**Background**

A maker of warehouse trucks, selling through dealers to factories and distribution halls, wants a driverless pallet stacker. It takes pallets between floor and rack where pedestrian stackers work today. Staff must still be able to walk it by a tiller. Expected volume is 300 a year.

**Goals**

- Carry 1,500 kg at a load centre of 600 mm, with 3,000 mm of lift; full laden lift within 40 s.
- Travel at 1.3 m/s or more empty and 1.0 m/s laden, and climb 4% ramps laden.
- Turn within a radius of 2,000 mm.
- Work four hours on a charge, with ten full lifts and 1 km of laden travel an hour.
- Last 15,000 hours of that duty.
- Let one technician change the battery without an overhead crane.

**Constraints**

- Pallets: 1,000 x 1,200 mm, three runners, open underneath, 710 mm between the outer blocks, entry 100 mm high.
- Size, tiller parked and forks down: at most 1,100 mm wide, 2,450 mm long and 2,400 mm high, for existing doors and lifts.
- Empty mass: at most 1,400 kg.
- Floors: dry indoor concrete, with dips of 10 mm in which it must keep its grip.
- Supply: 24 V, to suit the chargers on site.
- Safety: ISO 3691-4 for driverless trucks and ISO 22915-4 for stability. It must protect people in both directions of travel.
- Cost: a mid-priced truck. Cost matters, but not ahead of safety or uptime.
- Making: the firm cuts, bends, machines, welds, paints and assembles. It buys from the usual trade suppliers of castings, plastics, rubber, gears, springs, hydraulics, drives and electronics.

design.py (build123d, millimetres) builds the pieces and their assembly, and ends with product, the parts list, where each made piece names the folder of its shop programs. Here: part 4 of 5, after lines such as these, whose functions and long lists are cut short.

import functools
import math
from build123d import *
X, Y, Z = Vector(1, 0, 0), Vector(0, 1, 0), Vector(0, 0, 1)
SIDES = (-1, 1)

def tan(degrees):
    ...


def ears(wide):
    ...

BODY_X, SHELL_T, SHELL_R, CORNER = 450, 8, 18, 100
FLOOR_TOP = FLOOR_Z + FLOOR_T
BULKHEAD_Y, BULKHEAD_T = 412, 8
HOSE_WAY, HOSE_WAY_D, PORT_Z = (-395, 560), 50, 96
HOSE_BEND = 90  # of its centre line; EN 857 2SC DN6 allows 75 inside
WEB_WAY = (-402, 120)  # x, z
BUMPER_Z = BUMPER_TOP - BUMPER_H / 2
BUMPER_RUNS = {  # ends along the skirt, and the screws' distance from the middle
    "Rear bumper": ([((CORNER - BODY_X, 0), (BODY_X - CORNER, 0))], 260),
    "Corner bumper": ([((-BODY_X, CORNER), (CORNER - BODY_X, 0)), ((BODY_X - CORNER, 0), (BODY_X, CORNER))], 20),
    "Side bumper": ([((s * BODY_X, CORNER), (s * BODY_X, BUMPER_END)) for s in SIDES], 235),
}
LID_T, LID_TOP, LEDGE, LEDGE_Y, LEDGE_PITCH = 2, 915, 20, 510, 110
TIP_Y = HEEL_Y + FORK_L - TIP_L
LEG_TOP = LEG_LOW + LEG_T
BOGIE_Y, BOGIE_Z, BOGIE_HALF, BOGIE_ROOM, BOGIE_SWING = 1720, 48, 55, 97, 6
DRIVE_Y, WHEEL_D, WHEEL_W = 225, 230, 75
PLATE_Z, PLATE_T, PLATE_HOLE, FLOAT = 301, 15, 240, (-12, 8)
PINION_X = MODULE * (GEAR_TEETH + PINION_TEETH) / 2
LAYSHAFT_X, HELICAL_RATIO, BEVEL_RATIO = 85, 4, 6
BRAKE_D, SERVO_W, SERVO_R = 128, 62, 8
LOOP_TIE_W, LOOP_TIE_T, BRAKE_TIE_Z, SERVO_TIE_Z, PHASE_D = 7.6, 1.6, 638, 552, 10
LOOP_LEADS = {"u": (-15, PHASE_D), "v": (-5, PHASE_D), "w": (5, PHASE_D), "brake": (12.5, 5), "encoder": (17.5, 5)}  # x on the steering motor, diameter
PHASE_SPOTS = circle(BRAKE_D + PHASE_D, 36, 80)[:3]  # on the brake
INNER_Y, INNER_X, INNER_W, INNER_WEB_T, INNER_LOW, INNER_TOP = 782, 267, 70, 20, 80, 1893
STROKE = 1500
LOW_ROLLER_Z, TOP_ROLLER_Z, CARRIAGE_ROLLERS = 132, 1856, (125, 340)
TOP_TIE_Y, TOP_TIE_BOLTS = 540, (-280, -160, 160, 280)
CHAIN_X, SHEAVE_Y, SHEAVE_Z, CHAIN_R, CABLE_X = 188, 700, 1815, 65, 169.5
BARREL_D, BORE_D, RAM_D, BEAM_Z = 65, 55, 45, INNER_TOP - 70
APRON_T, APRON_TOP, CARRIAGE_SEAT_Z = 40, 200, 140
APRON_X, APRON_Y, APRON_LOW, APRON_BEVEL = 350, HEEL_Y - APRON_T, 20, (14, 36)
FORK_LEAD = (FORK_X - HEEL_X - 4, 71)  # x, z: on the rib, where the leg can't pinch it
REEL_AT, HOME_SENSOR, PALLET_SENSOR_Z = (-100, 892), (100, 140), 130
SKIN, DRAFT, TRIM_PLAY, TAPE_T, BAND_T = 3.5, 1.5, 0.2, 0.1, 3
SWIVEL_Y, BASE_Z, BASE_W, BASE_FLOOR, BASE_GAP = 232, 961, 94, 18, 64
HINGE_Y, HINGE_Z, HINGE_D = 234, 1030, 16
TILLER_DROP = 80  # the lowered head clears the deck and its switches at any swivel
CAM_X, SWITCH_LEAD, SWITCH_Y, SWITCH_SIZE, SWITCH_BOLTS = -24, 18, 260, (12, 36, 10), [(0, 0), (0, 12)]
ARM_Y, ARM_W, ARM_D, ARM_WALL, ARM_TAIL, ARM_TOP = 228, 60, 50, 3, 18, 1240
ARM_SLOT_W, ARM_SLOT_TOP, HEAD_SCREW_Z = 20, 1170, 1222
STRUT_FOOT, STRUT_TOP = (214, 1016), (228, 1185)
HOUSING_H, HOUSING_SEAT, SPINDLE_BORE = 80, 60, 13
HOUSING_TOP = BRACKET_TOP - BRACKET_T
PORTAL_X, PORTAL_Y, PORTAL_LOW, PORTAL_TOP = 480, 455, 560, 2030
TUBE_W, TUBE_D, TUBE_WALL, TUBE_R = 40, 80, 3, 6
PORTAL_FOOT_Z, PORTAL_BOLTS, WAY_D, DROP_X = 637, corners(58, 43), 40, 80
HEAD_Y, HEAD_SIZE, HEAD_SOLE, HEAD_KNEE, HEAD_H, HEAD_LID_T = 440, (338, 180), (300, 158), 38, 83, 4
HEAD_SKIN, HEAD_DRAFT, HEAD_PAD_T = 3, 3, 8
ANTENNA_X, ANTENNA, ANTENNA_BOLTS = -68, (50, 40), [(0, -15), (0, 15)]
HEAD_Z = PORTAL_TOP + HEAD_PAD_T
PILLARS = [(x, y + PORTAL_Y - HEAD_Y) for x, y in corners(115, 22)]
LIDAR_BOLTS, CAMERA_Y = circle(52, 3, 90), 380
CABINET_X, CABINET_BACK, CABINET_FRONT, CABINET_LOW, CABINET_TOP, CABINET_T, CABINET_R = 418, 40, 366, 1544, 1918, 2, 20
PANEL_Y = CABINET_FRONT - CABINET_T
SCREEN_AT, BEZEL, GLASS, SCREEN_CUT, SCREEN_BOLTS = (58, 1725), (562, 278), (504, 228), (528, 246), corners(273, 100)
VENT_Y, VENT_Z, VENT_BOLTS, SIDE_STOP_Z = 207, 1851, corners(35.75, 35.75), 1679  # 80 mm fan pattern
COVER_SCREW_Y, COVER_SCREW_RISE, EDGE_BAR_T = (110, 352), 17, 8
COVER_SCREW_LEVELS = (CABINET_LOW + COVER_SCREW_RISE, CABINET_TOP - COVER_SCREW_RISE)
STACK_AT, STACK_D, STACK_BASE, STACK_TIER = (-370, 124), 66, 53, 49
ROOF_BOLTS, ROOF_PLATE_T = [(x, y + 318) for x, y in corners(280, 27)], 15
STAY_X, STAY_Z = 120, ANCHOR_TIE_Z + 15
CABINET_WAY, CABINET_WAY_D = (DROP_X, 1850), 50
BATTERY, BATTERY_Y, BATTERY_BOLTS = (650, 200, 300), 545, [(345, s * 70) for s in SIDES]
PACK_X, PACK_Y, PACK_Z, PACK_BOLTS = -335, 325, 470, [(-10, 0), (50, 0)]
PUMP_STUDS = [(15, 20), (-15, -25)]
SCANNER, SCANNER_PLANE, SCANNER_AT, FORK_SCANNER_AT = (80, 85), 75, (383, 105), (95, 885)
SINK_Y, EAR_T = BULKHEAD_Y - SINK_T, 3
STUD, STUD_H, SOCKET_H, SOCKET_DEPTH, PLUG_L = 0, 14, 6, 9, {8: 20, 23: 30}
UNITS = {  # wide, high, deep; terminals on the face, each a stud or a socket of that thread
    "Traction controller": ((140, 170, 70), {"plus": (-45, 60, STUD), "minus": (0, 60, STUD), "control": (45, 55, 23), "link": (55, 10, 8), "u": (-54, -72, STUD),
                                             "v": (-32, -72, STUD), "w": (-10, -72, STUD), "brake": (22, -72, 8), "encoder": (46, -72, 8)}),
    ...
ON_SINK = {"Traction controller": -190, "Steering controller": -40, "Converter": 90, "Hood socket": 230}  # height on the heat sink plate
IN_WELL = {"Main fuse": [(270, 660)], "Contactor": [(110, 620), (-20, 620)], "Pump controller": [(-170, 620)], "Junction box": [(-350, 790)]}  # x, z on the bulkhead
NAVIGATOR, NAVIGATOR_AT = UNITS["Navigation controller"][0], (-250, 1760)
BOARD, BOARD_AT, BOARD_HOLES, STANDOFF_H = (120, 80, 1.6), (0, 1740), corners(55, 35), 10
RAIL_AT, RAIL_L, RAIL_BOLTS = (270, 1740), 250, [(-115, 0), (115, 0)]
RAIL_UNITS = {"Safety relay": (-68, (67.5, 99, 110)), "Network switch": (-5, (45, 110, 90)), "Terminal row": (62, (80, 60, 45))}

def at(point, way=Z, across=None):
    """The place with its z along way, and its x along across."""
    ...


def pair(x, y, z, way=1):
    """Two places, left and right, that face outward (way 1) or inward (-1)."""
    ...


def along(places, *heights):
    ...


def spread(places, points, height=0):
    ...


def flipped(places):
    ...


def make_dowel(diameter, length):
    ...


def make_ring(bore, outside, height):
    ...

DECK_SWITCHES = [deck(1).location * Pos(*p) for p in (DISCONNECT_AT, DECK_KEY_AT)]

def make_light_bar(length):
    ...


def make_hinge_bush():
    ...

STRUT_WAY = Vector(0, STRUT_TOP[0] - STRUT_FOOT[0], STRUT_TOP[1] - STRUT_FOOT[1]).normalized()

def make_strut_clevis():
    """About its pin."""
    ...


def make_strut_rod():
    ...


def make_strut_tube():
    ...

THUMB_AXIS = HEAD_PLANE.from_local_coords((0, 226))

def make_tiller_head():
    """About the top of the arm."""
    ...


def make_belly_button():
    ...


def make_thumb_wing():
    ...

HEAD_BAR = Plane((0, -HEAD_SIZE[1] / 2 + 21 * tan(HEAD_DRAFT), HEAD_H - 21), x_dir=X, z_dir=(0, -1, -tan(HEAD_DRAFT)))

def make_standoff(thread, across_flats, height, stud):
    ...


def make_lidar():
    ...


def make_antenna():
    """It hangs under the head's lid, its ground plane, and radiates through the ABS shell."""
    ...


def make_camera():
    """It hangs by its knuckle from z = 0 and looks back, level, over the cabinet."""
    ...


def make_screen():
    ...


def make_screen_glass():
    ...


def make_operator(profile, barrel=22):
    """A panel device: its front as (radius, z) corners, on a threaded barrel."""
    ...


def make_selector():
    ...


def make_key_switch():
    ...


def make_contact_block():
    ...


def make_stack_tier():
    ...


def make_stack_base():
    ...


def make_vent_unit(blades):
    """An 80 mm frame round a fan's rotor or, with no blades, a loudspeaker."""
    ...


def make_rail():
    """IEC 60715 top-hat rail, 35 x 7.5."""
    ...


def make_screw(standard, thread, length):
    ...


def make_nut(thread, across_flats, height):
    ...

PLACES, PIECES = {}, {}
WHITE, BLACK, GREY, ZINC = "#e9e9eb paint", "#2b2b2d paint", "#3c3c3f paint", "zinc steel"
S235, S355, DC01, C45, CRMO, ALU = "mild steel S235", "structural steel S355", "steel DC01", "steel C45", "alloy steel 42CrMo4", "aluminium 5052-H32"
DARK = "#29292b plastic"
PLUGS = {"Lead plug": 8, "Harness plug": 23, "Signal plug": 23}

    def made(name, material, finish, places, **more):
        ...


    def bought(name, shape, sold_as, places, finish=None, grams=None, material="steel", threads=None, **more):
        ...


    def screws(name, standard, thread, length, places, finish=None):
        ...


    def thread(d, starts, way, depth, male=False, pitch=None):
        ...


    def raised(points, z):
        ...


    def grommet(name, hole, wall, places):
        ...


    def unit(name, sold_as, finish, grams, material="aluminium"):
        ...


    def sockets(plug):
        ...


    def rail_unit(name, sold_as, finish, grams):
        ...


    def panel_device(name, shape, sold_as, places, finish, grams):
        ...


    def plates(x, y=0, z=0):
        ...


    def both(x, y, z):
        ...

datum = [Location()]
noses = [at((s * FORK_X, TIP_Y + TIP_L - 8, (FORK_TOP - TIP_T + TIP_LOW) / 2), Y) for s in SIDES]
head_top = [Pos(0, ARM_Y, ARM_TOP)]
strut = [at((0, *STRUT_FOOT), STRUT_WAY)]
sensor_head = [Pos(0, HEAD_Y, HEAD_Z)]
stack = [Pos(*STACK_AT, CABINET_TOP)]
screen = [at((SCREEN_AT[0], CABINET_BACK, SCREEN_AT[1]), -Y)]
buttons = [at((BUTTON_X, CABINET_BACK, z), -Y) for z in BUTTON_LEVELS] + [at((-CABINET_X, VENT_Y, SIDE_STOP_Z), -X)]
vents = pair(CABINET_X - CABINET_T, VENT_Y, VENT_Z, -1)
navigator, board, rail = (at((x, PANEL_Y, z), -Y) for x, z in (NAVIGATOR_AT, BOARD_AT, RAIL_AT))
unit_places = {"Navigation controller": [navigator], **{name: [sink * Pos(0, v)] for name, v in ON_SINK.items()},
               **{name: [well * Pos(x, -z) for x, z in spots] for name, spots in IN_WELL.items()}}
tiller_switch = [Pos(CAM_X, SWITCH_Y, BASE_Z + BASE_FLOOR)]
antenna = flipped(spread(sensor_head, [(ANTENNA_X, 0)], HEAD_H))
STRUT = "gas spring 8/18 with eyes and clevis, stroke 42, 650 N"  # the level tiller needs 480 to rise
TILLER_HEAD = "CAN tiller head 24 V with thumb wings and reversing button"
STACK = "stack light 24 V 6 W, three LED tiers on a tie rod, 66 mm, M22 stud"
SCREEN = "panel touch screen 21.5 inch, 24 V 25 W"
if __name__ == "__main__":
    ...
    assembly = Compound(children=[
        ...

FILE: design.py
        *screws("Switch screw", "ISO4762", 4, 20, spread(tiller_switch, SWITCH_BOLTS, SWITCH_SIZE[2]), "blackened steel"),  # Switch screw
        *bought("Hinge bush", make_hinge_bush(), "flanged bronze bush 16 x 18 x 6", pair(ARM_W / 2, HINGE_Y, HINGE_Z), "bronze", 5, "bronze"),  # Hinge bush
        *bought("Gas spring clevis", make_strut_clevis(), STRUT, [Pos(0, *STRUT_FOOT)], "blackened steel", 50, threads=thread(10, [(0, 0, BASE_Z + BASE_FLOOR - STRUT_FOOT[1])], -Z, 14, True)),  # Gas spring clevis
        *bought("Gas spring rod", make_strut_rod(), STRUT, strut, "blackened steel", 45),  # Gas spring rod
        *bought("Gas spring tube", make_strut_tube(), STRUT, strut, "black paint", 110),  # Gas spring tube
        *bought("Gas spring pin", make_dowel(8, ARM_W), "ISO2338 8x60", [at((-ARM_W / 2, *STRUT_TOP), X)], "blackened steel"),  # Gas spring pin
        *bought("Tiller head", make_tiller_head(), TILLER_HEAD, head_top, "#333335 plastic", 1800, "PA6-GF30", [t for s in SIDES for t in thread(6, [(s * 26.8, 0, HEAD_SCREW_Z - ARM_TOP)], X * -s, 20)]),  # Tiller head
        *bought("Belly button", make_belly_button(), TILLER_HEAD, head_top, "#161617 plastic", 60, "PA6"),  # Belly button
        *bought("Thumb wing", make_thumb_wing(), TILLER_HEAD, plates(42 + 16, ARM_Y + THUMB_AXIS.Y, ARM_TOP + THUMB_AXIS.Z), "#1d1d1e plastic", 25, "PA6"),  # Thumb wing
        *screws("Head screw", "ISO7380", 6, 16, pair(ARM_W / 2, ARM_Y, HEAD_SCREW_Z), "blackened steel"),  # Head screw

        *made("Portal post", S235, GREY, [at((s * PORTAL_X, PORTAL_Y, PORTAL_LOW), Z, X * s) for s in SIDES]),  # Portal post
        *made("Portal beam", S235, GREY, [Pos(0, PORTAL_Y, PORTAL_TOP - TUBE_W / 2)]),  # Portal beam
        *made("Portal foot", S235, GREY, pair(BODY_X, PORTAL_Y, PORTAL_FOOT_Z)),  # Portal foot
        *grommet("Portal grommet", WAY_D, TUBE_WALL, pair(PORTAL_X - TUBE_W / 2 + TUBE_WALL, PORTAL_Y, PORTAL_FOOT_Z, -1) + [at((DROP_X, PORTAL_Y, PORTAL_TOP - TUBE_W + TUBE_WALL), -Z)]),  # Portal grommet
        *made("Post cap", S235, GREY, both(PORTAL_X, PORTAL_Y, PORTAL_LOW)),  # Post cap
        *screws("Portal bolt", "ISO7380", 8, 20, spread(pair(PORTAL_X - TUBE_W / 2, PORTAL_Y, PORTAL_FOOT_Z), PORTAL_BOLTS), "blackened steel"),  # Portal bolt
        *made("Head pad", S235, GREY, [Pos(0, PORTAL_Y, PORTAL_TOP)]),  # Head pad
        *made("Head shell", "ABS", DARK, sensor_head),  # Head shell
        *made("Head lid", ALU, BLACK, along(sensor_head, HEAD_H)),  # Head lid
        *bought("Head pillar", make_standoff(6, 13, HEAD_H - HEAD_SKIN, 8), "steel hexagon standoff M6 x 80, male and female", spread(sensor_head, PILLARS, HEAD_SKIN), ZINC, 90, threads=thread(6, [(0, 0, 0)], -Z, 8, True) + thread(6, [(0, 0, HEAD_H - HEAD_SKIN)], -Z, 12)),  # Head pillar
        *screws("Head lid screw", "ISO7380", 6, 12, spread(sensor_head, PILLARS, HEAD_H + HEAD_LID_T), "blackened steel"),  # Head lid screw
        *bought("Lidar", make_lidar(), "navigation lidar 360 degrees, 24 V 8 W, Ethernet", along(sensor_head, HEAD_H + HEAD_LID_T), "#3a3a3c plastic", 450, "aluminium", thread(4, LIDAR_BOLTS, Z, 9)),  # Lidar
        *screws("Lidar screw", "ISO4762", 4, 10, flipped(spread(sensor_head, LIDAR_BOLTS, HEAD_H))),  # Lidar screw
        *bought("Antenna", make_antenna(), "dual-band WLAN dome antenna 50 x 40, 2 x 2 MIMO, M4 inserts, twin coaxial lead with RP-SMA plugs", antenna, "black plastic", 70, "ASA", thread(4, ANTENNA_BOLTS, Z, 9)),  # Antenna
        *screws("Antenna screw", "ISO7380", 4, 10, flipped(spread(antenna, ANTENNA_BOLTS, -HEAD_LID_T)), "blackened steel"),  # Antenna screw
        *bought("Head light", make_light_bar(150), "self-adhesive LED light bar 150 mm, blue, 24 V 2 W", [sensor_head[0] * HEAD_BAR.offset(TAPE_T).location], "#58c8ff plastic", 14, "PC"),  # Head light
        *bought("Camera", make_camera(), "3D obstacle camera 24 V 5 W on a knuckle mount with M8 stud", [Pos(0, CAMERA_Y, HEAD_Z)], DARK, 330, "aluminium", thread(8, [(0, 0, 0)], Z, 14, True)),  # Camera
        *bought("Camera washer", make_ring(8.4, 16, 1.6), "ISO7089 M8", [Pos(0, CAMERA_Y, HEAD_Z + HEAD_SKIN)]),  # Camera washer
        *bought("Camera nut", make_nut(8, 13, 6.8), "ISO4032 M8", [Pos(0, CAMERA_Y, HEAD_Z + HEAD_SKIN + 1.6)]),  # Camera nut

        *made("Cabinet tray", DC01, GREY, datum),  # Cabinet tray
        *made("Edge bar", S235, GREY, [p * Rot(0, turn, 0) for z, turn in ((CABINET_LOW + CABINET_T, 0), (CABINET_TOP - CABINET_T, 180)) for p in both(CABINET_X - CABINET_T - EDGE_BAR_T / 2, 0, z)]),  # Edge bar
        *made("Cabinet cover", DC01, GREY, datum),  # Cabinet cover
        *screws("Cover screw", "ISO7380", 5, 8, [p for y in COVER_SCREW_Y for z in COVER_SCREW_LEVELS for p in pair(CABINET_X, y, z)], "blackened steel"),  # Cover screw
        *made("Roof plate", S235, GREY, [Pos(0, 0, CABINET_TOP)]),  # Roof plate
        *screws("Roof screw", "ISO4762", 8, 12, flipped(spread(datum, ROOF_BOLTS, CABINET_TOP - CABINET_T))),  # Roof screw
        *screws("Top tie screw", "ISO7380", 10, 30, [Pos(x, TOP_TIE_Y, CABINET_TOP + ROOF_PLATE_T) for x in TOP_TIE_BOLTS], "blackened steel"),  # Top tie screw
        *screws("Stay screw", "ISO4762", 8, 16, [at((s * STAY_X, PANEL_Y, STAY_Z), -Y) for s in SIDES]),  # Stay screw
        *bought("Screen", make_screen(), SCREEN, screen, "#1e1e20 plastic", 4200, "aluminium", thread(4, SCREEN_BOLTS, Z, 11)),  # Screen
        *bought("Screen glass", make_screen_glass(), SCREEN, along(screen, 15), "#060608 plastic", 570, "glass"),  # Screen glass
        *screws("Screen screw", "ISO4762", 4, 10, flipped(spread(screen, SCREEN_BOLTS, -CABINET_T))),  # Screen screw
        *panel_device("Mode selector", make_selector(), "selector switch 22 mm, manual and automatic", buttons[:1], "#c9c9cc plastic", 25),  # Mode selector
        *panel_device("Stop button", make_operator([(15, 0), (15, 11), (11, 11), (11, 16), (20, 18), (20, 30, 4)]), "emergency stop button 22 mm, low 40 mm head, 2 NC", [buttons[1], buttons[4]], "#e0222c plastic", 28),  # Stop button
        *panel_device("Reset button", make_operator([(19, 0), (19, 16, 2), (16, 16), (16, 22, 2)]), "push button 22 mm, start and reset", buttons[2:3], "#c9c9cc plastic", 22),  # Reset button
        *panel_device("Service key", make_key_switch(), "key switch 22 mm, service", buttons[3:4], "chrome", 50),  # Service key
        *bought("Contact block", make_contact_block(), "fixing ring M22 with two contact blocks, 24 V 3 A", flipped(along(buttons, -CABINET_T) + along(DECK_SWITCHES, -SKIN)), "black plastic", 30, "PA6", thread(22, [(0, 0, 0)], Z, 15)),  # Contact block
        *bought("Stack light base", make_stack_base(), STACK, stack, "#8b8b8e plastic", 140, "aluminium", thread(22, [(0, 0, 0)], -Z, 14, True) + thread(4, [(0, 0, STACK_BASE)], -Z, 16)),  # Stack light base
        *bought("Green tier", make_stack_tier(), STACK, along(stack, STACK_BASE), "#3fd012 plastic", 60, "PC"),  # Green tier
        *bought("Amber tier", make_stack_tier(), STACK, along(stack, STACK_BASE + STACK_TIER), "#f2b50c plastic", 60, "PC"),  # Amber tier
        *bought("Red tier", make_stack_tier(), STACK, along(stack, STACK_BASE + 2 * STACK_TIER), "#f0341e plastic", 60, "PC"),  # Red tier
        *bought("Stack light rod", make_screw("ISO7380", 4, 160), STACK, along(stack, STACK_BASE + 3 * STACK_TIER), ZINC, 16, threads=thread(4, [(0, 0, -135)], -Z, 25, True)),  # Stack light rod
        *bought("Stack light nut", make_nut(22, 28, 6), "panel nut M22 x 1.5", flipped(along(stack, -CABINET_T)), "nickel", 14, "brass", thread(22, [(0, 0, 0)], Z, 6)),  # Stack light nut
        *bought("Sounder", make_vent_unit(0), "warning sounder 80 mm, 24 V 3 W", vents[:1], "black plastic", 160, "ABS", thread(4, VENT_BOLTS, Z, 12)),  # Sounder
        *bought("Fan", make_vent_unit(7), "fan 80 x 25, 24 V 2 W, with M4 inserts", vents[1:], "black plastic", 85, "PBT", thread(4, VENT_BOLTS, Z, 12)),  # Fan
        *screws("Vent screw", "ISO7380", 4, 10, flipped(spread(vents, VENT_BOLTS, -CABINET_T)), "blackened steel"),  # Vent screw
        *unit("Navigation controller", "SLAM vehicle controller 24 V 30 W, 2 CAN, 2 RS485, Ethernet, 12 digital inputs", "black anodised aluminium", 1400),  # Navigation controller
        *screws("Controller screw", "ISO4762", 5, 12, spread([navigator], ears(NAVIGATOR[0]), EAR_T)),  # Controller screw
        *made("Signal board", "FR4", "green plastic", along([board], STANDOFF_H)),  # Signal board
        *bought("Board standoff", make_standoff(3, 5.5, STANDOFF_H, 6), "brass hexagon standoff M3 x 10, male and female", spread([board], BOARD_HOLES), "brass", 2, "brass", thread(3, [(0, 0, 0)], -Z, 6, True) + thread(3, [(0, 0, STANDOFF_H)], -Z, 6)),  # Board standoff
        *bought("Standoff nut", make_nut(3, 5.5, 2.4), "ISO4032 M3", flipped(spread([board], BOARD_HOLES, -CABINET_T))),  # Standoff nut
        *screws("Board screw", "ISO4762", 3, 6, spread([board], BOARD_HOLES, STANDOFF_H + BOARD[2])),  # Board screw
        *bought("Rail", make_rail(), f"top-hat rail 35 x 7.5 x {RAIL_L}", [rail], ZINC, 85),  # Rail
        *screws("Rail screw", "ISO7380", 5, 10, spread([rail], RAIL_BOLTS, 1)),  # Rail screw
        *bought("Panel nut", make_nut(5, 8, 4.7), "ISO4032 M5", flipped(spread([navigator], ears(NAVIGATOR[0]), -CABINET_T) + spread([rail], RAIL_BOLTS, -CABINET_T))),  # Panel nut
        *grommet("Cabinet grommet", CABINET_WAY_D, CABINET_T, [at((CABINET_WAY[0], PANEL_Y, CABINET_WAY[1]), Y)]),  # Cabinet grommet
        *rail_unit("Safety relay", "configurable two-channel safety relay 24 V, 32 inputs, 12 safe outputs, with edge, contactor and speed monitoring, muting and field switching, clip for a 35 mm rail", "yellow plastic", 450),  # Safety relay
        *rail_unit("Network switch", "Ethernet switch with WLAN radio and two RP-SMA antenna sockets, 24 V 6 W, clip for a 35 mm rail", "grey plastic", 400),  # Network switch
        *rail_unit("Terminal row", "three-tier terminal row, 63 ways, ten of them fused, 10 A, clip for a 35 mm rail", "#9a9a9a plastic", 160),  # Terminal row
    ])

    def each(*names):
        """The copies of the pieces named; a name with its number stands for that copy."""
        return [c for n in names for c in ([f"{n}-{k + 1}" for k in range(len(PLACES[n]))] if n in PLACES else [n])]

    def some(name, *numbers):
        return [f"{name}-{k}" for k in numbers]

    def place(copy):
        name, _, number = copy.rpartition("-")
        return Plane(PLACES[name][int(number) - 1])

    def joined(how, first, *others):
        """Joins the copies of first to those of each other name, shared out in their order."""
        found = []
        for other in others:
            a, b = (n if isinstance(n, list) else each(n) for n in (first, other))
            count = max(len(a), len(b))
            found += [[a[k * len(a) // count], b[k * len(b) // count], how] for k in range(count)]
        return found

    def hinge(name, on, moves, copy, **more):
        return {"name": name, "type": "hinge", "on": on, "moves": moves, "at": list(place(copy).origin), "axis": [abs(round(v)) for v in place(copy).z_dir], **more}

    def slide(name, on, moves, point, axis, ends, **more):
        return {"name": name, "type": "slide", "on": on, "moves": moves, "at": list(point), "axis": list(axis), "range": list(ends), **more}

    def put(way, travel, *names):
        """One step; with no way, the first of its group."""
        return [{"put": each(*names), **({"from": list(way), "travel": travel} if way else {})}]

    def lowered(move, *names):
        """Let down into the chassis, then pushed home against move."""
        return [{"put": each(*names), "path": [list(move), [0, 0, 800]]}]

    def singly(way, travel, *names):
        return [step for copy in each(*names) for step in put(way, travel, copy)]

    def axially(travel, *names):
        """Each copy along its own z (against it, for a negative travel); parallel ones in one step."""
        steps = []
        for name in names:
            ways = {}
            for copy in each(name):
                ways.setdefault(tuple(round(v, 5) + 0 for v in place(copy).z_dir * math.copysign(1, travel)), []).append(copy)
            steps += [{"put": copies, "from": list(way), "travel": abs(travel)} for way, copies in ways.items()]
        return steps

    def sideways(travel, *names):
        """Each copy from its own side of the truck (from the middle, for a negative travel)."""
        return [step for c in each(*names) for step in put(X * math.copysign(1, place(c).origin.X * travel), abs(travel), c)]

    def group(name, steps, *moves):
        """Built aside, then brought in; the moves lead from its place outward."""
        way = {"path": [list(m) for m in moves]} if len(moves) > 1 else {"from": list(moves[0].normalized()), "travel": moves[0].length} if moves else {}
        return [{"group": name, "steps": steps}, {"put": ["@" + name], **way}]

    def first(*names):
        return put(None, 0, *names)

    def plugs_of(*units):
        return [f"{name}-{k}" for name in PLUGS for k, (unit_name, _) in enumerate(sockets(name), 1) if unit_name in units]

    def roller_on(*numbers):
        return [step for k in numbers for step in put(place(f"Mast roller-{k}").z_dir, 30, f"Roller race-{k}", f"Mast roller-{k}") + axially(15, f"Roller circlip-{k}", f"Thrust shim-{k}", f"Thrust pad-{k}")]

    def roller_seats(*numbers):
        return [c for name in ("Roller race", "Roller circlip", "Thrust shim", "Thrust pad") for c in some(name, *numbers)]

    def anchor_parts(*numbers):
        return [c for k in numbers for c in (f"Chain anchor-{k}", f"Chain end-{k}", f"Anchor pin-{k}", f"Anchor clip-{k}", f"Anchor nut-{k}", f"Anchor nut-{k + 4}", f"Anchor cotter-{k}")]

    def anchor_in(*numbers):
        steps = []
        for k in numbers:
            bolt, link, pin, clip, upper, lower, cotter = anchor_parts(k)
            steps += group(f"anchor {k}", first(bolt) + put(Z, 30, link) + put(-X, 40, pin) + put(-Y, 15, clip) + put(-Z, 100, upper), Z * 82) + put(-Z, 32, lower) + sideways(-30, cotter)
        return steps

    def load_roller_on(k):
        left, right = 2 * k - 1, 2 * k
        bearings = [s for n, way in ((left, -X), (right, X)) for s in put(way, 20, f"Load bearing inner-{n}", f"Load bearing outer-{n}")]
        return put(X, 100, f"Load shim-{left}") + group(f"load roller {k}", first(f"Load roller-{k}") + bearings, X * 100) + put(X, 20, f"Load shim-{right}")

    def bogie_in(k):
        a, b = 2 * k - 1, 2 * k
        return group(f"bogie {k}", first(f"Rocker-{a}") + put(X, 20, *some("Load axle", a, b)) + load_roller_on(a) + load_roller_on(b) + put(X, 20, f"Rocker-{b}"), Z * 90)

    def sheave_on(k):
        out = X * SIDES[k - 1]
        bearings = [s for n in (2 * k - 1, 2 * k) for s in put(out, 45, f"Sheave bearing inner-{n}", f"Sheave bearing outer-{n}")]
        return (group(f"sheave {k}", first(f"Sheave-{k}") + bearings + singly(-out, 20, f"Sheave spacer-{k}", f"Sheave shim-{k}"), Y * -160)
                + put(-out, 90, f"Sheave pin-{k}") + put(out, 10, f"Sheave circlip-{k}"))

    bodies = {
        "chassis": each("Floor"),
        "drive plate": each("Drive plate", "Guide tube", "Post bush", "Steering dowel", "Slewing outer ring", "Slewing screw", "Steering saddle", "Saddle screw", "Steering motor", "Servo screw", "Servo tie"),
        "steered unit": each("Gearbox case", "Slewing inner ring", "Ring gear", "Ring gear screw", "Traction stator", "Motor screw", "Brake body", "Brake screw", "Motor encoder", "Encoder screw", "Brake tie"),
        "steering pinion": each("Steering shaft", "Pinion", "Key-1", "Pinion washer", "Pinion screw"),
        "drive wheel": each("Gearbox hub", "Drive wheel", "Wheel screw"),
        "layshaft": each("Gearbox layshaft"),
        "traction rotor": each("Traction rotor", "Gearbox pinion", "Brake disc", "Key-2"),
        "inner mast": each("Inner web", "Inner flange", "Inner tie", "Roller pad", "Long stub-3", "Long stub-4", "Head plate", "Head beam", "Sheave hanger", "Sheave pin", "Sheave spacer", "Sheave shim",
                           "Sheave bearing inner", "Sheave circlip", "Cylinder ram", "Ram set screw") + roller_seats(7, 8),
        "carriage": each("Apron", "Carriage cheek", "Carriage bar", "Carriage shelf", "Anchor seat", "Backrest", "Fork", "Fork tip", "Fork nose", "Fork rib", "Heel plate", "Photo sensor", "Pallet sensor")
        + each("Short stub") + roller_seats(1, 2, 3, 4) + anchor_parts(3, 4),
        "tiller base": each("Tiller base", "Tiller spindle", "Tiller bearing inner", "Circlip", "Swivel pin", "Sensor ring", "Base screw", "Upright stop", "Hinge pin", "Hinge cap", "Hinge screw",
                            "Gas spring clevis", "Tiller switch", "Switch screw"),
        "tiller": each("Tiller arm", "Tiller cam", "Hinge bush", "Gas spring pin", "Tiller head", "Belly button", "Thumb wing", "Head screw"),  # button and wings move in the head
        "gas spring rod": each("Gas spring rod"),
        "gas spring tube": each("Gas spring tube"),
        **{f"mast roller {k}": [f"Mast roller-{k}"] for k in range(1, 9)},
        **{f"sheave {k}": [f"Sheave-{k}"] + some("Sheave bearing outer", 2 * k - 1, 2 * k) for k in (1, 2)},
        **{f"bogie {k}": [c for n in ("Rocker", "Load axle") for c in some(n, 2 * k - 1, 2 * k)]
           + [c for n in ("Load bearing inner", "Load shim") for c in some(n, *range(4 * k - 3, 4 * k + 1))] for k in (1, 2)},
        **{f"load roller {k}": [f"Load roller-{k}"] + some("Load bearing outer", 2 * k - 1, 2 * k) for k in range(1, 5)},
        **{f"castor fork {k}": [f"Castor fork-{k}"] for k in (1, 2)},
        **{f"castor wheel {k}": [f"Castor wheel-{k}"] for k in (1, 2)},
    }

    shells, rear_flanges = each("Left shell", "Right shell"), some("Outer flange", 1, 3)
    # Welds are MAG, made in jigs before the paint. Screws without a lock nut are set in medium threadlocker.
    joins = (
        joined("weld", shells, "Floor", "Bulkhead", "Front wall", "Cross web", "Sill", "Skirt rib", "Lid ledge") + joined("weld", "Sill", "Floor", "Skirt rib")
        + joined("weld", "Floor", "Bulkhead", "Front wall", "Cross web") + joined("weld", "Leg", "Front wall", "Cross web", "Cross member", "Mast lug")
        + joined("weld", "Deck band", "Bulkhead", "Hood bracket") + joined("weld", "Floor", "Hood stop") + joined("weld", "Battery bar", "Bulkhead", "Front wall")
        + joined("weld", "Bracket plate", "Tiller bracket") + joined("weld", "Tiller bracket", "Cowl bar", "Swivel stop")
        + joined("weld", "Outer flange", "Outer web", "Mast foot", "Top cheek") + joined("weld", rear_flanges, "Mast tie-1", "Mast tie-2", "Upper tie")
        + joined("weld", "Top cheek", "Anchor tie", "Top tie") + joined("weld", "Anchor tie", "Cabinet stay")
        + [join for how in ("press", "weld") for join in joined(how, "Long stub", each("Roller block", "Roller pad")) + joined(how, "Short stub", "Carriage cheek")]
        + joined("weld", "Inner web", "Inner flange", "Roller pad", "Head plate") + joined("weld", "Inner tie", some("Inner flange", 1, 3))
        + joined("weld", "Roller pad", "Inner flange") + joined("weld", "Head plate", "Inner flange", "Sheave hanger", "Head beam") + joined("weld", "Head beam", "Sheave hanger")
        + joined("weld", "Carriage cheek", "Apron", "Carriage bar", "Carriage shelf", "Anchor seat") + joined("weld", "Apron", "Carriage shelf", "Backrest", "Fork", "Fork rib")
        + joined("weld", "Fork", "Fork rib", "Fork tip") + joined("weld", "Fork tip", "Fork nose") + joined("weld", "Heel plate", "Fork rib", "Apron")
        + joined("weld", "Drive plate", "Guide tube") + joined("weld", "Tiller arm", "Tiller cam")
        + joined("weld", "Portal post", "Portal beam", "Portal foot", "Post cap") + joined("weld", "Portal beam", "Head pad") + joined("weld", "Cabinet tray", "Edge bar")
        + joined("press", some("Rocker", 1, 3), "Load axle") + joined("press", some("Rocker", 2, 4), "Load axle")
        + joined("press", "Load bearing inner", "Load axle") + joined("press", "Load bearing outer", "Load roller")
        + joined("press", "Post bush", "Guide tube") + joined("press", "Steering dowel", "Drive plate") + joined("press", "Gearbox pinion", "Traction rotor")
        + joined("press", "Roller race", each("Short stub", "Long stub")) + joined("press", "Sheave pin", "Sheave hanger", "Sheave bearing inner")
        + joined("press", "Sheave bearing outer", "Sheave") + joined("press", "Thrust pad", each("Short stub", "Long stub")) + joined("press", "Anchor cotter", "Chain anchor")
        + joined("press", "Tiller spindle", "Tiller bearing inner", "Swivel pin") + joined("press", "Upright stop", "Tiller base")
        + joined("press", "Tiller arm", "Hinge bush", "Gas spring pin")
        + joined("glue", "Hood", "Deck tray", "Hood trim", "Hood light") + joined("glue", "Head shell", "Head light") + joined("glue", "Screen", "Screen glass")
        + joined("glue", "Tiller spindle", "Sensor ring") + joined("glue", "Hood", "Hood magnet") + joined("magnet", "Hood magnet", "Hood stop")
        + joined("clamp", "Rail", *RAIL_UNITS) + joined("clamp", "Brake tie", "Brake body") + joined("clamp", "Servo tie", "Steering motor")
    )

    roller_carriers = ["carriage"] * 4 + ["chassis"] * 2 + ["inner mast"] * 2
    joints = [
        slide("drive float", "chassis", "drive plate", (0, DRIVE_Y, PLATE_Z), Z, FLOAT),  # below zero only where the floor dips
        hinge("steering", "drive plate", "steered unit", "Ring gear-1", range=[-90, 90]),
        hinge("steering pinion", "drive plate", "steering pinion", "Pinion-1"),
        hinge("traction", "steered unit", "drive wheel", "Drive wheel-1"),
        {"name": "layshaft", "type": "hinge", "on": "steered unit", "moves": "layshaft", "at": [LAYSHAFT_X, DRIVE_Y, 230], "axis": list(Z)},
        hinge("traction rotor", "steered unit", "traction rotor", "Traction rotor-1"),
        slide("mast lift", "chassis", "inner mast", (0, INNER_Y, BEAM_Z), Z, (0, STROKE)),
        slide("fork lift", "inner mast", "carriage", (0, INNER_Y, CARRIAGE_ROLLERS[0]), Z, (0, STROKE)),
        hinge("tiller swivel", "chassis", "tiller base", "Tiller spindle-1", range=[-90, 90], holds_by=["Swivel washer-2", "Tiller spindle-1"]),  # steers by wire, through the tiller sensor
        hinge("tiller pitch", "tiller base", "tiller", "Hinge pin-1", range=[0, TILLER_DROP], holds_by="hand"),  # a hand holds it down, the gas spring holds it up
        {"name": "gas spring swing", "type": "hinge", "on": "tiller base", "moves": "gas spring rod", "at": [0, *STRUT_FOOT], "axis": list(X)},
        slide("gas spring stroke", "gas spring rod", "gas spring tube", (0, *STRUT_TOP), STRUT_WAY, (-40, 2)),
        *[hinge(f"mast roller {k}", on, f"mast roller {k}", f"Mast roller-{k}") for k, on in enumerate(roller_carriers, 1)],
        *[hinge(f"sheave {k}", "inner mast", f"sheave {k}", f"Sheave-{k}") for k in (1, 2)],
        *[hinge(f"bogie {k}", "chassis", f"bogie {k}", f"Bogie pin-{k}", range=[-BOGIE_SWING, BOGIE_SWING]) for k in (1, 2)],
        *[hinge(f"load roller {k}", f"bogie {(k + 1) // 2}", f"load roller {k}", f"Load roller-{k}") for k in range(1, 5)],
        *[hinge(f"castor swivel {k}", "chassis", f"castor fork {k}", f"Castor fork-{k}") for k in (1, 2)],
        *[hinge(f"castor wheel {k}", f"castor fork {k}", f"castor wheel {k}", f"Castor wheel-{k}") for k in (1, 2)],
    ]

    chassis = (first("Floor") + put(Z, 60, "Bulkhead") + put(-Z, 60, "Cross web") + put(Y, 60, "Front wall") + put(-Z, 60, "Leg") + put(-Z, 60, "Cross member")
               + put(Z, 60, "Mast lug") + put(-X, 300, "Left shell") + put(X, 300, "Right shell")
               + put(-Y, 30, "Sill") + put(-Z, 30, "Skirt rib") + put(Z, 60, "Lid ledge") + put(Z, 120, "Hood stop") + put(Z, 750, "Battery bar")
               + [step for k in (1, 2) for step in group(f"deck band {k}", first(f"Deck band-{k}") + axially(-20, f"Hood bracket-{k}"), Z * 60)])
    steering_set = (first("Steering saddle") + put(Z, 70, "Steering motor", "Steering shaft") + axially(25, "Servo screw") + put(place("Key-1").x_dir, 12, "Key-1")
                    + put(-Z, 45, "Pinion") + put(-Z, 20, "Pinion washer") + axially(25, "Pinion screw"))
    drive_unit = (first("Drive plate") + put(Z, 110, "Guide tube") + put(-Z, 40, *some("Post bush", 1, 3)) + put(Z, 40, *some("Post bush", 2, 4)) + put(Z, 25, "Steering dowel")
                  + put(Z, 40, "Slewing outer ring", "Slewing inner ring") + axially(55, "Slewing screw")
                  + put(-Z, 100, "Gearbox case", "Gearbox layshaft", "Gearbox hub") + put(Z, 40, "Ring gear") + axially(90, "Ring gear screw")
                  + group("traction motor", first("Traction stator", "Traction rotor") + put(-Z, 30, "Gearbox pinion") + put(X, 12, "Key-2"), Z * 140) + axially(240, "Motor screw")
                  + put(Z, 70, "Brake body", "Brake disc") + axially(70, "Brake screw") + put(Z, 25, "Motor encoder") + axially(35, "Encoder screw")
                  + put(-X, 80, "Drive wheel") + axially(80, "Wheel screw") + group("steering set", steering_set, Z * 80) + axially(30, "Saddle screw")
                  + put(-Z, 360, "Drive post") + put(Z, 260, "Drive spring") + put(Z, 20, "Spring cap") + axially(80, "Cap screw"))
    outer_mast = (first("Mast tie-1") + put(Y, 40, *rear_flanges) + put(Y, 40, "Outer web") + put(Y, 40, *some("Outer flange", 2, 4)) + put(-Y, 40, "Mast tie-2", "Upper tie")
                  + sideways(40, "Mast foot", "Top cheek") + put(-Y, 200, "Anchor tie") + put(Z, 70, "Top tie") + put(-Y, 30, "Cabinet stay"))
    forks = [step for k in (1, 2) for step in group(f"fork {k}", first(f"Fork-{k}") + put(-Z, 45, *some("Fork rib", 2 * k - 1, 2 * k))
                                                    + put(-Z, 60, *some("Heel plate", 2 * k - 1, 2 * k)) + put(Y, 30, f"Fork tip-{k}") + put(-Z, 40, f"Fork nose-{k}"), Z * -140)]
    # Each stub is pressed in, welded and dressed flush on the bench, while the back of its cheek, pad or block lies open.
    cheeks = [step for k in (1, 2) for step in group(f"cheek {k}", first(f"Carriage cheek-{k}") + axially(30, *some("Short stub", 2 * k - 1, 2 * k)), Y * -40)]
    pads = [step for k, s in enumerate(SIDES, 1) for step in group(f"roller pad {k}", first(f"Roller pad-{k}") + axially(30, f"Long stub-{k + 2}"), X * 40 * s)]
    carriage = (first("Apron") + cheeks + put(Z, 250, "Carriage shelf") + put(Y, 40, "Carriage bar")
                + sideways(-30, "Anchor seat") + put(Z, 40, "Backrest") + forks + roller_on(1, 2, 3, 4) + anchor_in(3, 4) + axially(50, "Photo sensor", "Pallet sensor"))
    inner_mast = (first("Head plate") + put(-Z, 40, "Head beam") + sideways(30, "Sheave hanger") + put(-Z, 40, "Inner web") + put(-Y, 40, *some("Inner flange", 1, 3))
                  + put(Y, 40, *some("Inner flange", 2, 4)) + put(-Y, 30, "Inner tie") + pads + roller_on(7, 8) + sheave_on(1) + sheave_on(2)
                  + group("carriage", carriage, Z * -500))
    top_rollers = [step for k in (1, 2) for step in group(f"top roller {k}", first(f"Roller block-{k}") + axially(30, f"Long stub-{k}") + roller_on(k + 4), Z * 130)]
    power_panel = first("Heat sink plate") + put(-Y, 40, *ON_SINK) + axially(80, "Unit screw") + put(-Y, 15, *plugs_of(*ON_SINK))
    tiller_bearing = (first("Tiller housing") + put(Z, 70, "Tiller bearing inner-1", "Tiller bearing outer-1") + put(Z, 60, "Bearing spacer")
                      + put(Z, 20, "Tiller bearing inner-2", "Tiller bearing outer-2"))
    tiller_mount = (first("Bracket plate") + put(-Y, 60, "Tiller bracket") + put(-Y, 40, "Cowl bar") + axially(20, "Swivel stop")
                    + group("tiller bearing", tiller_bearing, Z * -100) + axially(25, "Housing screw") + singly(Z, 25, "Swivel washer")
                    + group("spindle", first("Tiller spindle") + axially(20, "Swivel pin"), Z * 120)
                    + axially(40, "Circlip") + put(-Z, 25, "Tiller sensor", "Sensor ring") + axially(25, "Sensor screw"))
    hood = first("Hood") + axially(30, "Deck tray", "Hood light", "Hood magnet", "Deck stop", "Deck key", "Contact block-6", "Contact block-7") + put(-Y, 20, "Hood trim")
    tiller = first("Tiller arm") + put(-Z, 20, "Tiller cam") + axially(15, "Hinge bush") + put(Z, 50, "Tiller head", "Belly button", "Thumb wing") + axially(25, "Head screw")
    cabinet = (first("Cabinet tray") + sideways(20, "Edge bar") + put(Z, 20, "Roof plate") + axially(20, "Roof screw")
               + put(Z, 30, "Stack light base", "Green tier", "Amber tier", "Red tier", "Stack light rod") + axially(20, "Stack light nut")
               + axially(60, "Navigation controller", "Controller screw", "Board standoff", "Signal board", "Board screw")
               + group("rail", first("Rail") + singly(X, RAIL_L, *RAIL_UNITS), Y * -60) + axially(20, "Rail screw", "Panel nut", "Standoff nut", "Cabinet grommet") + put(-Y, 15, *plugs_of("Navigation controller")))
    cabinet_cover = (first("Cabinet cover") + put(-Y, 60, "Screen", "Screen glass")
                     + axially(30, "Screen screw", "Mode selector", "Stop button", "Reset button", "Service key", *some("Contact block", 1, 2, 3, 4, 5), "Sounder", "Fan", "Vent screw"))
    portal = (first("Portal beam") + sideways(50, "Portal post") + sideways(-30, "Portal foot") + put(-Z, 20, "Post cap") + put(Z, 20, "Head pad") + axially(25, "Portal grommet")
              + group("head shell", first("Head shell") + put(-Z, 25, "Camera") + axially(20, "Camera washer", "Camera nut", "Head light"), Y * -150) + axially(100, "Head pillar")
              + group("lidar", first("Head lid") + axially(20, "Lidar", "Lidar screw", "Antenna", "Antenna screw"), Z * 60) + axially(20, "Head lid screw"))
    order = (

        group("chassis", chassis) + bogie_in(1) + bogie_in(2) + sideways(150, "Bogie pin") + axially(40, "Rocker stop") + axially(25, "Bogie set screw")
        + [step for copy in each(*BUMPER_RUNS) for step in axially(40, copy)] + axially(45, "Bumper screw")
        + [step for k in (1, 2) for step in put(-Z, 140, f"Castor plate-{k}", f"Castor fork-{k}", f"Castor wheel-{k}")]
        + [{"put": some("Castor nut", *numbers), "path": [[30 * s, 0, 0], [0, 0, -160]]} for s, numbers in zip(SIDES, ((1, 2, 5, 6), (3, 4, 7, 8)))]
        + axially(30, "Castor screw") + group("drive unit", drive_unit, Z * 270, Y * -450) + axially(40, "Post screw")
        + [{"put": [f"{name}-{k}"], "path": [[-60 * s, 0, 0], [0, 0, -170]]} for name in ("Scanner pad", "Safety scanner") for k, s in enumerate(SIDES, 1)]
        + axially(150, "Pad screw", "Safety scanner-3", "Scanner screw") + axially(20, "Web grommet", "Floor grommet")
        + put(-Y, 60, "Power pack") + axially(35, "Pack screw") + group("power panel", power_panel, Y * -60) + lowered(Y * -120, "Sink screw") + singly(Z, 80, "Brake tie", "Servo tie")
        + lowered(Y * 30, "Port seal-1") + lowered(Y * 30, "Hose end-1") + lowered(Y * 20, "Bulkhead grommet", *IN_WELL) + lowered(Y * 90, "Junction screw") + lowered(Y * 60, *plugs_of(*IN_WELL))
        + axially(50, "Home sensor", "Height encoder") + axially(80, "Reel screw")
        + group("outer mast", outer_mast + anchor_in(1, 2), Z * 900) + axially(60, "Foot pin", "Foot screw") + lowered(Y * -60, "Mast bolt", "Height switch")
        + group("cylinder", first("Cylinder barrel", "Cylinder ram") + axially(15, "Port seal-2", "Hose end-2"), Z * 60, Y * 400) + axially(65, "Cylinder screw")
        + group("inner mast", inner_mast, Z * 1950) + axially(25, "Ram set screw") + top_rollers + axially(40, "Block screw")
        + put(-Y, 160, "Cylinder steady") + put(Y, 60, "Steady strap") + axially(30, "Steady screw", "Strap screw")
        + group("tiller mount", tiller_mount, Y * -450) + axially(25, "Bracket screw", "Cowl grommet")
        + group("cowl", first("Cowl") + axially(25, "Charging socket", "Socket nut", "Charge lamp", "Lamp nut"), Z * 240) + axially(20, "Cowl screw")
        + group("tiller base", first("Tiller base") + axially(110, "Tiller switch", "Switch screw") + put(Z, 25, "Gas spring clevis", "Gas spring rod", "Gas spring tube") + axially(100, "Upright stop"), Z * 30) + axially(140, "Base screw")
        + group("tiller", tiller, Z * 200) + axially(100, "Gas spring pin", "Hinge pin") + axially(20, "Hinge cap", "Hinge screw")
        + group("cabinet", cabinet, Y * -600) + axially(35, "Top tie screw", "Stay screw") + group("cabinet cover", cabinet_cover, Y * -360) + axially(15, "Cover screw")
        + group("portal", portal, Z * 1600) + axially(30, "Portal bolt") + axially(80, "Isolator", "Isolator screw")
        # What comes off for service goes on last: the battery slides in from a pallet truck, its lid passes between portal and mast, the hood under the cowl.
        + put(X, 850, "Battery") + axially(30, "Battery screw") + axially(20, "Battery door", "Door screw")
        + [{"put": ["Battery lid-1"], "turn": {"at": [0, BULKHEAD_Y + BULKHEAD_T + 1, LID_TOP], "axis": list(X), "angle": 60}, "path": [[0, 0, 30], [0, 85, 0], [1000, 0, 0]]}]
        + axially(20, "Lid screw") + group("hood", hood, Y * -400) + axially(20, "Hood washer", "Hood screw", "Access panel", "Panel screw")
    )

    def cable(d, *runs, finish="black rubber", bend=None):
        """Each run is a body and the corners of the way along it; between runs the cable hangs free."""
        through = []
        for body, *points in runs:
            points = [Vector(p) for p in points]
            ways = [(b - a).normalized() for a, b in zip(points, points[1:])]
            nodes = [(points[0], ways[0])]
            for corner, before, after in zip(points[1:], ways, ways[1:]):
                back = (CHAIN_R if body == "inner mast" else bend or 3.1 * d) * tan(before.get_angle(after) / 2)
                nodes += [(corner - before * back, before), (corner + after * back, after)]
            nodes.append((points[-1], ways[-1]))
            through += [[body, list(p), list(way)] for k, (p, way) in enumerate(nodes) if not k or (p - nodes[k - 1][0]).length > 0.5]
        return {"d": d, "finish": finish, "through": through}

    def lead(d, *points, **more):
        return cable(d, ("chassis", *points), **more)

    def jumper(d, a, b, y, **more):
        """Between two terminals that face along the truck, crossing over at y."""
        return lead(d, a, (a[0], y, a[2]), (b[0], y, b[2]), b, **more)

    def port(name, terminal, k=0):
        """Where a lead leaves a unit's stud or plug."""
        size, terminals = UNITS[name]
        u, v, kind = terminals[terminal]
        return tuple((unit_places[name][k] * Pos(u, v, size[2] + (STUD_H if kind == STUD else SOCKET_H + PLUG_L[kind]))).position)

    def onto(y, terminal):
        """The last corners of a way that crosses over at y to a terminal."""
        return (terminal[0], y, terminal[2]), terminal

    def into_well(terminal, y, x, z):
        """From a terminal in the drive bay, across at y to a way through the bulkhead."""
        return *onto(y, terminal)[::-1], (x, y, z)

    def in_well(d, terminal, y, *points, **more):
        """On along the truck from the last point, and across at y to a terminal in the battery well."""
        x, _, z = points[-1]
        return lead(d, *points, (x, y, z), *onto(y, terminal), **more)

    def junction(socket):
        return port("Junction box", socket)

    def up_to_junction(d, socket, *points):
        """On upward from the last point, to a socket of the junction box."""
        x, y, _ = points[-1]
        return lead(d, *points, (x, y, junction(socket)[2] - 80), *onto(y, junction(socket)))

    def hood_lead(d, socket, *points):
        """It hangs in a loop, so that the hood draws back 200 before it is unplugged."""
        end = port("Hood socket", socket)
        return lead(d, *points, (end[0], 185, 740), (end[0], 185, 690), (end[0], 235, 690), *onto(235, end))

    def from_scanner(k, s):
        """From the scanner's blind side, and above its plane."""
        (x, y), back, way = SCANNER_AT, SCANNER[0] / 2 / math.sqrt(2), WEB_WAY[0] + 4 * s
        plan = [(s * (x - back), y + back), (s * (x - 40), y + 40), (s * 228, y + 40), (s * 228, 394 + 3 * s), (way, 394 + 3 * s), (way, 546 + 3 * s)]
        return up_to_junction(5, f"scanner {k}", *raised(plan, WEB_WAY[1]))

    def from_height_switch(k, socket, z, y):
        """Along the front wall, behind the battery."""
        start, corner = off(f"Height switch-{k}", 4, 17)
        return up_to_junction(4, socket, start, corner, (-280, corner[1], z), (-425, corner[1], z), (-425, y, z))

    def over_sheave(x):
        rear, front = SHEAVE_Y - CHAIN_R, SHEAVE_Y + CHAIN_R
        return "inner mast", (x, rear, SHEAVE_Z), (x, rear, SHEAVE_Z + CHAIN_R), (x, front, SHEAVE_Z + CHAIN_R), (x, front, SHEAVE_Z)

    def chain(k):
        fixed, moving = (place(f"Chain end-{n}").origin + Z * 23.5 for n in (k, k + 2))
        return cable(15, ("chassis", fixed, fixed + Z * 10), over_sheave(fixed.X), ("carriage", moving + Z * 10, moving), finish="blackened steel")

    def fork_cable(s):
        x, rear, front = s * CABLE_X, SHEAVE_Y - CHAIN_R, SHEAVE_Y + CHAIN_R
        way_x, sensor = DROP_X + 17 * s, noses[s > 0].position - Y * 42
        return cable(5, ("chassis", *onto(266 + 3 * s, computer(f"fork {1 + (s > 0)}"))[::-1], (way_x, 266 + 3 * s, 1858), (way_x, 400, 1858), (x, 500, 1735), (x, rear, 1735), (x, rear, 1760)),
                     over_sheave(x),
                     ("carriage", (x, front, 290), (x, front, 265), (x, 850, 265), (x, 850, 130), *[(s * FORK_LEAD[0], y, FORK_LEAD[1]) for y in (APRON_Y - 10, TIP_Y - 20)], sensor - Y * 60, sensor))

    def over_motor(terminal, *start):
        """Up from the steered unit, in a free arch to the steering motor's tie, and with slack for the float to the traction controller."""
        (u, d), end = LOOP_LEADS[terminal], port("Traction controller", terminal)
        x, y, knee = PINION_X + u, DRIVE_Y - (SERVO_W + d) / 2, SERVO_TIE_Z - 25 + u / 2
        return cable(d, ("steered unit", *start, Vector(start[-1]) + Z * 12), ("drive plate", (x, y, SERVO_TIE_Z + 70), (x, y, knee), (x + 40, y - 20, knee - 35)),
                     ("chassis", (end[0], 200, 360), *onto(200, end)))

    def drop(x, y, *start):
        """Down through the portal beam and into the cabinet's front, beside the middle of each hole."""
        return *start, (DROP_X + x, PORTAL_Y + y, start[-1][2]), (DROP_X + x, PORTAL_Y + y, CABINET_WAY[1] - y)

    def into_cabinet(d, points, y, terminal):
        x, _, z = points[-1]
        return lead(d, *points, (x, y, z), (terminal[0], y, terminal[2]), terminal)

    def up_post(s, y):
        return [(s * (PORTAL_X + 11), PORTAL_Y + y, z) for z in (PORTAL_FOOT_Z, PORTAL_TOP - 10)]

    def trunk(d, socket, y, terminal):
        """From the junction box up the left post to the terminal row; the three lie side by side."""
        x = junction(socket)[0] - 12
        way = drop(-4, y, *onto(530, junction(socket))[::-1], (x, 530, PORTAL_FOOT_Z), (x, PORTAL_Y + y, PORTAL_FOOT_Z), *up_post(-1, y))
        return into_cabinet(d, way, 195 + y, terminal)

    def off(copy, *heights, x=0, y=0):
        return [tuple(place(copy).from_local_coords((x, y, h))) for h in heights]

    def computer(socket):
        return port("Navigation controller", socket)

    def pump_lead(k, x, **more):
        u, v = PUMP_STUDS[k]
        stud = Vector(PACK_X + u, PACK_Y + v, PACK_Z + 235 + STUD_H)
        return in_well(12, port("Pump controller", f"m{k + 1}"), 535, tuple(stud), tuple(stud + Z * 55), (x, stud.Y, 730), **more)

    RED, PLUG_TOP, SPINDLE_END = "red rubber", FLOOR_TOP + BATTERY[2] + 25, HOUSING_TOP - HOUSING_H - 14
    # Rails
    #   B+ 24 V, 400 A peak: battery plug, isolator, fuse block; 70 mm2. Each branch has its own return to the plug.
    #   Travel 24 V, 220 A peak: 250 A fuse, Contactor-1, traction and steering controllers; 35 mm2.
    #   Lift 24 V, 170 A: 200 A fuse, Contactor-2, pump controller; 35 mm2.
    #   Logic 24 V, 8 A: 20 A fuse, converter (switched by the deck key), right portal post, fused terminal row; 2 x 2.5 mm2.
    #     The trunks take it down to the sensors and to the controllers' key inputs, which precharge them before the contactors close.
    #   Charge 24 V, 80 A: socket in the cowl, 100 A fuse, isolator, battery plug; 2 x 25 mm2. With the isolator off the socket is dead.
    #     Its pilot contacts light the lamp and bar travel.
    # Battery, charge and motor leads are single cores with lugs; the others have both poles and keyed plugs. Lugs and the fixed runs' ties aren't drawn
    # Loads and inputs
    #   Traction motor, 200 A peak: traction controller, 3 x 25 mm2. Its brake and encoder: the same controller's brake output and encoder input.
    #   Steering motor and its encoder, 20 A peak: steering controller, one hybrid cable.
    #   Pump motor, 170 A: pump controller, 2 x 35 mm2. Lowering valve: its valve output. Both stay off until the navigation
    #     controller asks for them, and are ramped to the height encoder's reading.
    #   The three controllers, BMS, tiller head, tiller sensor and height encoder: CAN, by the junction box, the data lead in the left
    #     portal post and the terminal row to the navigation controller. Home sensor and charge pilot: the junction box's CAN inputs.
    #   Lidar and camera: each lead forks in the cabinet, its data pairs to the network switch, its 24 V pair to a fused way of the terminal row.
    #   Antenna: network switch. Screen, and on its digital inputs fork sensors, selector and service key: navigation controller.
    #   Stack light, light bars, fan and sounder: signal board, commanded over RS485.
    # Cores between junction box and terminal row; the M23 plugs are keyed differently
    #   Sensor trunk, 16 x 0.34 + 3 x 1 mm2 on 19 poles: scanners' OSSDs 6, field select 4, height switches 4, tiller switch 2; supply 2, screen.
    #   Stop trunk, the same: deck stop 4, safety edges 4, safe torque off 4, mirror contacts 2, hood light 2; two coils and their return.
    #   Data lead, four screened pairs on 8 poles: CAN 2, wheel speed 4, key inputs 2.
    # Stop circuit
    #   Safety relay's inputs: both cabinet stops, reset and selector; through the trunks the deck stop, safety edges, three scanners,
    #     two height switches, tiller switch, wheel speed and the contactors' mirror contacts.
    #   Its outputs: the scanners' field select, the contactors' coils, and apart from them the controllers' safe torque off, which also cuts
    #     the brake and the lowering valve. Either stops the truck, and a welded contact bars the reset.
    #   By hand it drives only while the tiller switch sees the cam; in automatic mode that signal stops it.
    #   Body first, two scanners look out over the bumper, to the rear and the sides. Their field is 1.1 m: with 0.15 s of delay the truck
    #     stops in 0.8 m laden (1.2 m/s) and 0.65 m empty (1.5 m/s). A 5% slope stays under it. The camera watches the height of cabinet and portal.
    #   The height switches are on while the inner tie covers them, so a broken lead reads as raised forks.
    #     Both on (to 214 of lift): apron and pallet may fill the third scanner's plane; it is muted, and forks first the relay allows 0.3 m/s.
    #     Only the upper on (to 410, the travel height): the third scanner looks out under the load and stops the truck; full speed.
    #     The upper off: all three scanners stop it, and the relay allows 0.3 m/s either way.
    cables = [
        chain(1), chain(2),
        cable(1, ("chassis", *off("Height encoder-1", 70, 75)), ("carriage", *off("Height encoder-1", 90, APRON_TOP - 30 - LEG_TOP)), finish="steel"),  # draw wire
        lead(15, *off("Hose end-1", 48), (-385, HOSE_WAY[1], PACK_Z), (-385, HOSE_WAY[1], PORT_Z), (0, HOSE_WAY[1], PORT_Z), *off("Hose end-2", 48), bend=HOSE_BEND),

        lead(16, (248, 600, PLUG_TOP), (248, 600, 645), (381, 600, 645), finish=RED),  # battery to isolator
        lead(16, (381, 600, 675), *onto(600, port("Main fuse", "in")), finish=RED),
        jumper(12, port("Main fuse", "traction"), port("Contactor", "in"), 538, finish=RED),
        in_well(12, port("Contactor", "out"), 566, *into_well(port("Traction controller", "plus"), 280, 203, 728), finish=RED),
        lead(12, *into_well(port("Traction controller", "minus"), 262, 227, 728), (227, 575, 728), (227, 575, PLUG_TOP)),
        *[jumper(6, port("Traction controller", pole), port("Steering controller", pole), 298) for pole in ("plus", "minus")],
        jumper(12, port("Main fuse", "pump"), port("Contactor", "in", 1), 552, finish=RED),
        jumper(12, port("Contactor", "out", 1), port("Pump controller", "plus"), 538, finish=RED),
        lead(12, (180, 575, PLUG_TOP), (180, 575, 550), *onto(575, port("Pump controller", "minus"))),
        pump_lead(0, -205, finish=RED), pump_lead(1, -226),
        in_well(10, port("Main fuse", "charge"), 520, *off("Charging socket-1", -14, -85, y=-8), (6, 200, 786), finish=RED),
        lead(10, *off("Charging socket-1", -14, -65, y=8), (-6, 200, 786), (-6, 610, 786), (190, 610, 786), (190, 610, PLUG_TOP)),
        in_well(8, port("Main fuse", "logic"), 505, *into_well(port("Converter", "plus"), 315, 215, 720), finish=RED),
        jumper(6, port("Converter", "minus"), port("Steering controller", "minus"), 315),

        *[over_motor(phase, (x, 299, 552), (x, DRIVE_Y + y, BRAKE_TIE_Z)) for (x, y), phase in zip(PHASE_SPOTS, "uvw")],
        over_motor("brake", (-35, 262, 648)),
        over_motor("encoder", (4, 245, 674)),
        cable(9, ("drive plate", (PINION_X, 270, 573), (PINION_X, 335, 573), (240, 335, 573), (240, 300, 573)),
              ("chassis", (240, 280, 573), (240, 245, 573), *onto(245, port("Steering controller", "motor")))),
        in_well(5, port("Pump controller", "valve"), 520, (-365, 195, PACK_Z), (-365, 160, PACK_Z), (-215, 160, 755)),
        jumper(6, port("Traction controller", "link"), port("Steering controller", "link"), 280),  # CAN, key and safe torque off
        in_well(8, junction("drives"), 590, *into_well(port("Traction controller", "control"), 250, 200, 745)),
        jumper(6, port("Pump controller", "control"), junction("pump"), 550),
        *[jumper(5, port("Contactor", "coil", k), junction(f"coil {k + 1}"), 582 - 7 * k) for k in (0, 1)],  # with the mirror contacts
        up_to_junction(5, "battery", (212, 620, PLUG_TOP)),  # the BMS's CAN
        in_well(4, junction("charger"), 500, *off("Charging socket-1", -14, -70, x=12), (-17, 190, 804)),
        lead(3, *off("Charge lamp-1", -14, -35), *off("Charging socket-1", -35, -14, x=-14)),

        hood_lead(4, "light", *off("Hood light-1", 0, -50), (120, 75, 680), (215, 160, 745)),
        hood_lead(5, "stop", *off("Contact block-6", 44, 80), (300, 215, 820)),
        hood_lead(5, "key", *off("Contact block-7", 44, 80), (360, 215, 820)),
        jumper(5, port("Hood socket", "remote"), port("Converter", "remote"), 310),
        in_well(6, junction("hood"), 512, *into_well(port("Hood socket", "out"), 330, 222, 756)),
        in_well(4, junction("swivel"), 522, (0, SWIVEL_Y + 25, SPINDLE_END + 5), (0, 300, SPINDLE_END + 5), (12, 340, 810)),
        cable(6, ("tiller", (14, 245, ARM_TOP - 34), (14, 245, 1150)), ("tiller base", (0, 246, HINGE_Z), (0, 246, 1012), (0, SWIVEL_Y, 992), (0, SWIVEL_Y, BASE_Z)),
              ("chassis", (0, SWIVEL_Y, SPINDLE_END), (0, SWIVEL_Y, 803), (0, 530, 803), *onto(530, junction("tiller")))),
        cable(3, ("tiller base", (CAM_X + 6, 268, 985), (-4, 268, 985), (-4, SWIVEL_Y + 2, 994), (-4, SWIVEL_Y + 2, BASE_Z)),
              ("chassis", (-4, SWIVEL_Y + 2, SPINDLE_END), (-4, SWIVEL_Y + 2, 812), (-4, 538, 812), *onto(538, junction("pitch")))),
        up_to_junction(5, "height", (REEL_AT[0], 862, 90), (REEL_AT[0], 835, 90), (-45, 800, 90), (-45, 610, 90), (-400, 577, 90)),
        up_to_junction(4, "home", *off("Home sensor-1", 4, 50), (-408, 570, HOME_SENSOR[1])),
        from_height_switch(1, "low", 240, 600), from_height_switch(2, "raised", 310, 608),
        from_scanner(1, -1), from_scanner(2, 1),
        up_to_junction(5, "scanner 3", (FORK_SCANNER_AT[0], 845, 90), (FORK_SCANNER_AT[0], 825, 90), (45, 800, 90), (45, 640, 90), (45, 610, 125), (-392, 578, 125)),
        up_to_junction(4, "edges", *off("Side bumper-1", 0, -40, x=2.5), (-410, 556, BUMPER_Z)),
        *[lead(4, *off(f"Side bumper-{k}", 0, -235, x=-2.5), (s * 215, 125, BUMPER_Z), *off(f"Corner bumper-{k}", -95, 0, x=2.5 * s)) for k, s in enumerate(SIDES, 1)],
        *[lead(4, *off(f"Corner bumper-{k}", 0, -88, x=-2.5 * s), (s * 240, 110, BUMPER_Z), (s * 200, 35, BUMPER_Z), *off("Rear bumper-1", -35, 0, x=2.5 * s)) for k, s in enumerate(SIDES, 1)],

        into_cabinet(8, drop(7, -8, *into_well(port("Converter", "out"), 295, 216, 740), (216, 447, 740), (390, 447, 740), (390, 447, PORTAL_FOOT_Z), *up_post(1, -8)), 225, (362, 319, 1752)),  # logic rail
        trunk(10, "stop trunk", -10, (348, 319, 1752)), trunk(7, "data", 0, (334, 319, 1752)), trunk(10, "sensor trunk", 10, (320, 319, 1752)),
        into_cabinet(6, drop(6, 0, *off("Lidar-1", 0, -35)), 240, (255, 274, 1765)),
        into_cabinet(6, drop(13, 3, *off("Camera-1", 14, 40)), 232, (275, 274, 1765)),
        into_cabinet(5, drop(5, 13, *[(ANTENNA_X, HEAD_Y + y, HEAD_Z + HEAD_H - 6) for y in (ANTENNA[0] / 2, 48)]), 248, (278, 274, 1745)),  # twin coaxial lead to the radio
        into_cabinet(3, drop(6, 7, *off("Head light-1", 0, -30)), 320, (40, 352, 1762)),
        fork_cable(-1), fork_cable(1),
        cable(4, ("carriage", *off("Pallet sensor-1", 4, 22), *[(CABLE_X - 4.5, y, z) for y, z in ((APRON_Y - 22, PALLET_SENSOR_Z), (850, PALLET_SENSOR_Z), (850, 200))])),  # joins the right fork's cable

        jumper(6, (305, 319, 1728), computer("supply"), 215),  # supplies from the terminal row
        jumper(5, (315, 319, 1728), (220, 254, 1718), 230),
        jumper(5, (325, 319, 1728), (275, 274, 1715), 250),
        jumper(6, (345, 319, 1728), (280, 82, 1640), 150),
        jumper(4, (305, 319, 1752), (-46, 352, 1764), 195),
        lead(4, (297, 319, 1728), (297, 260, 1728), (297, 260, 1785), (255, 260, 1785), (255, 260, 1765)),  # joins the lidar's lead
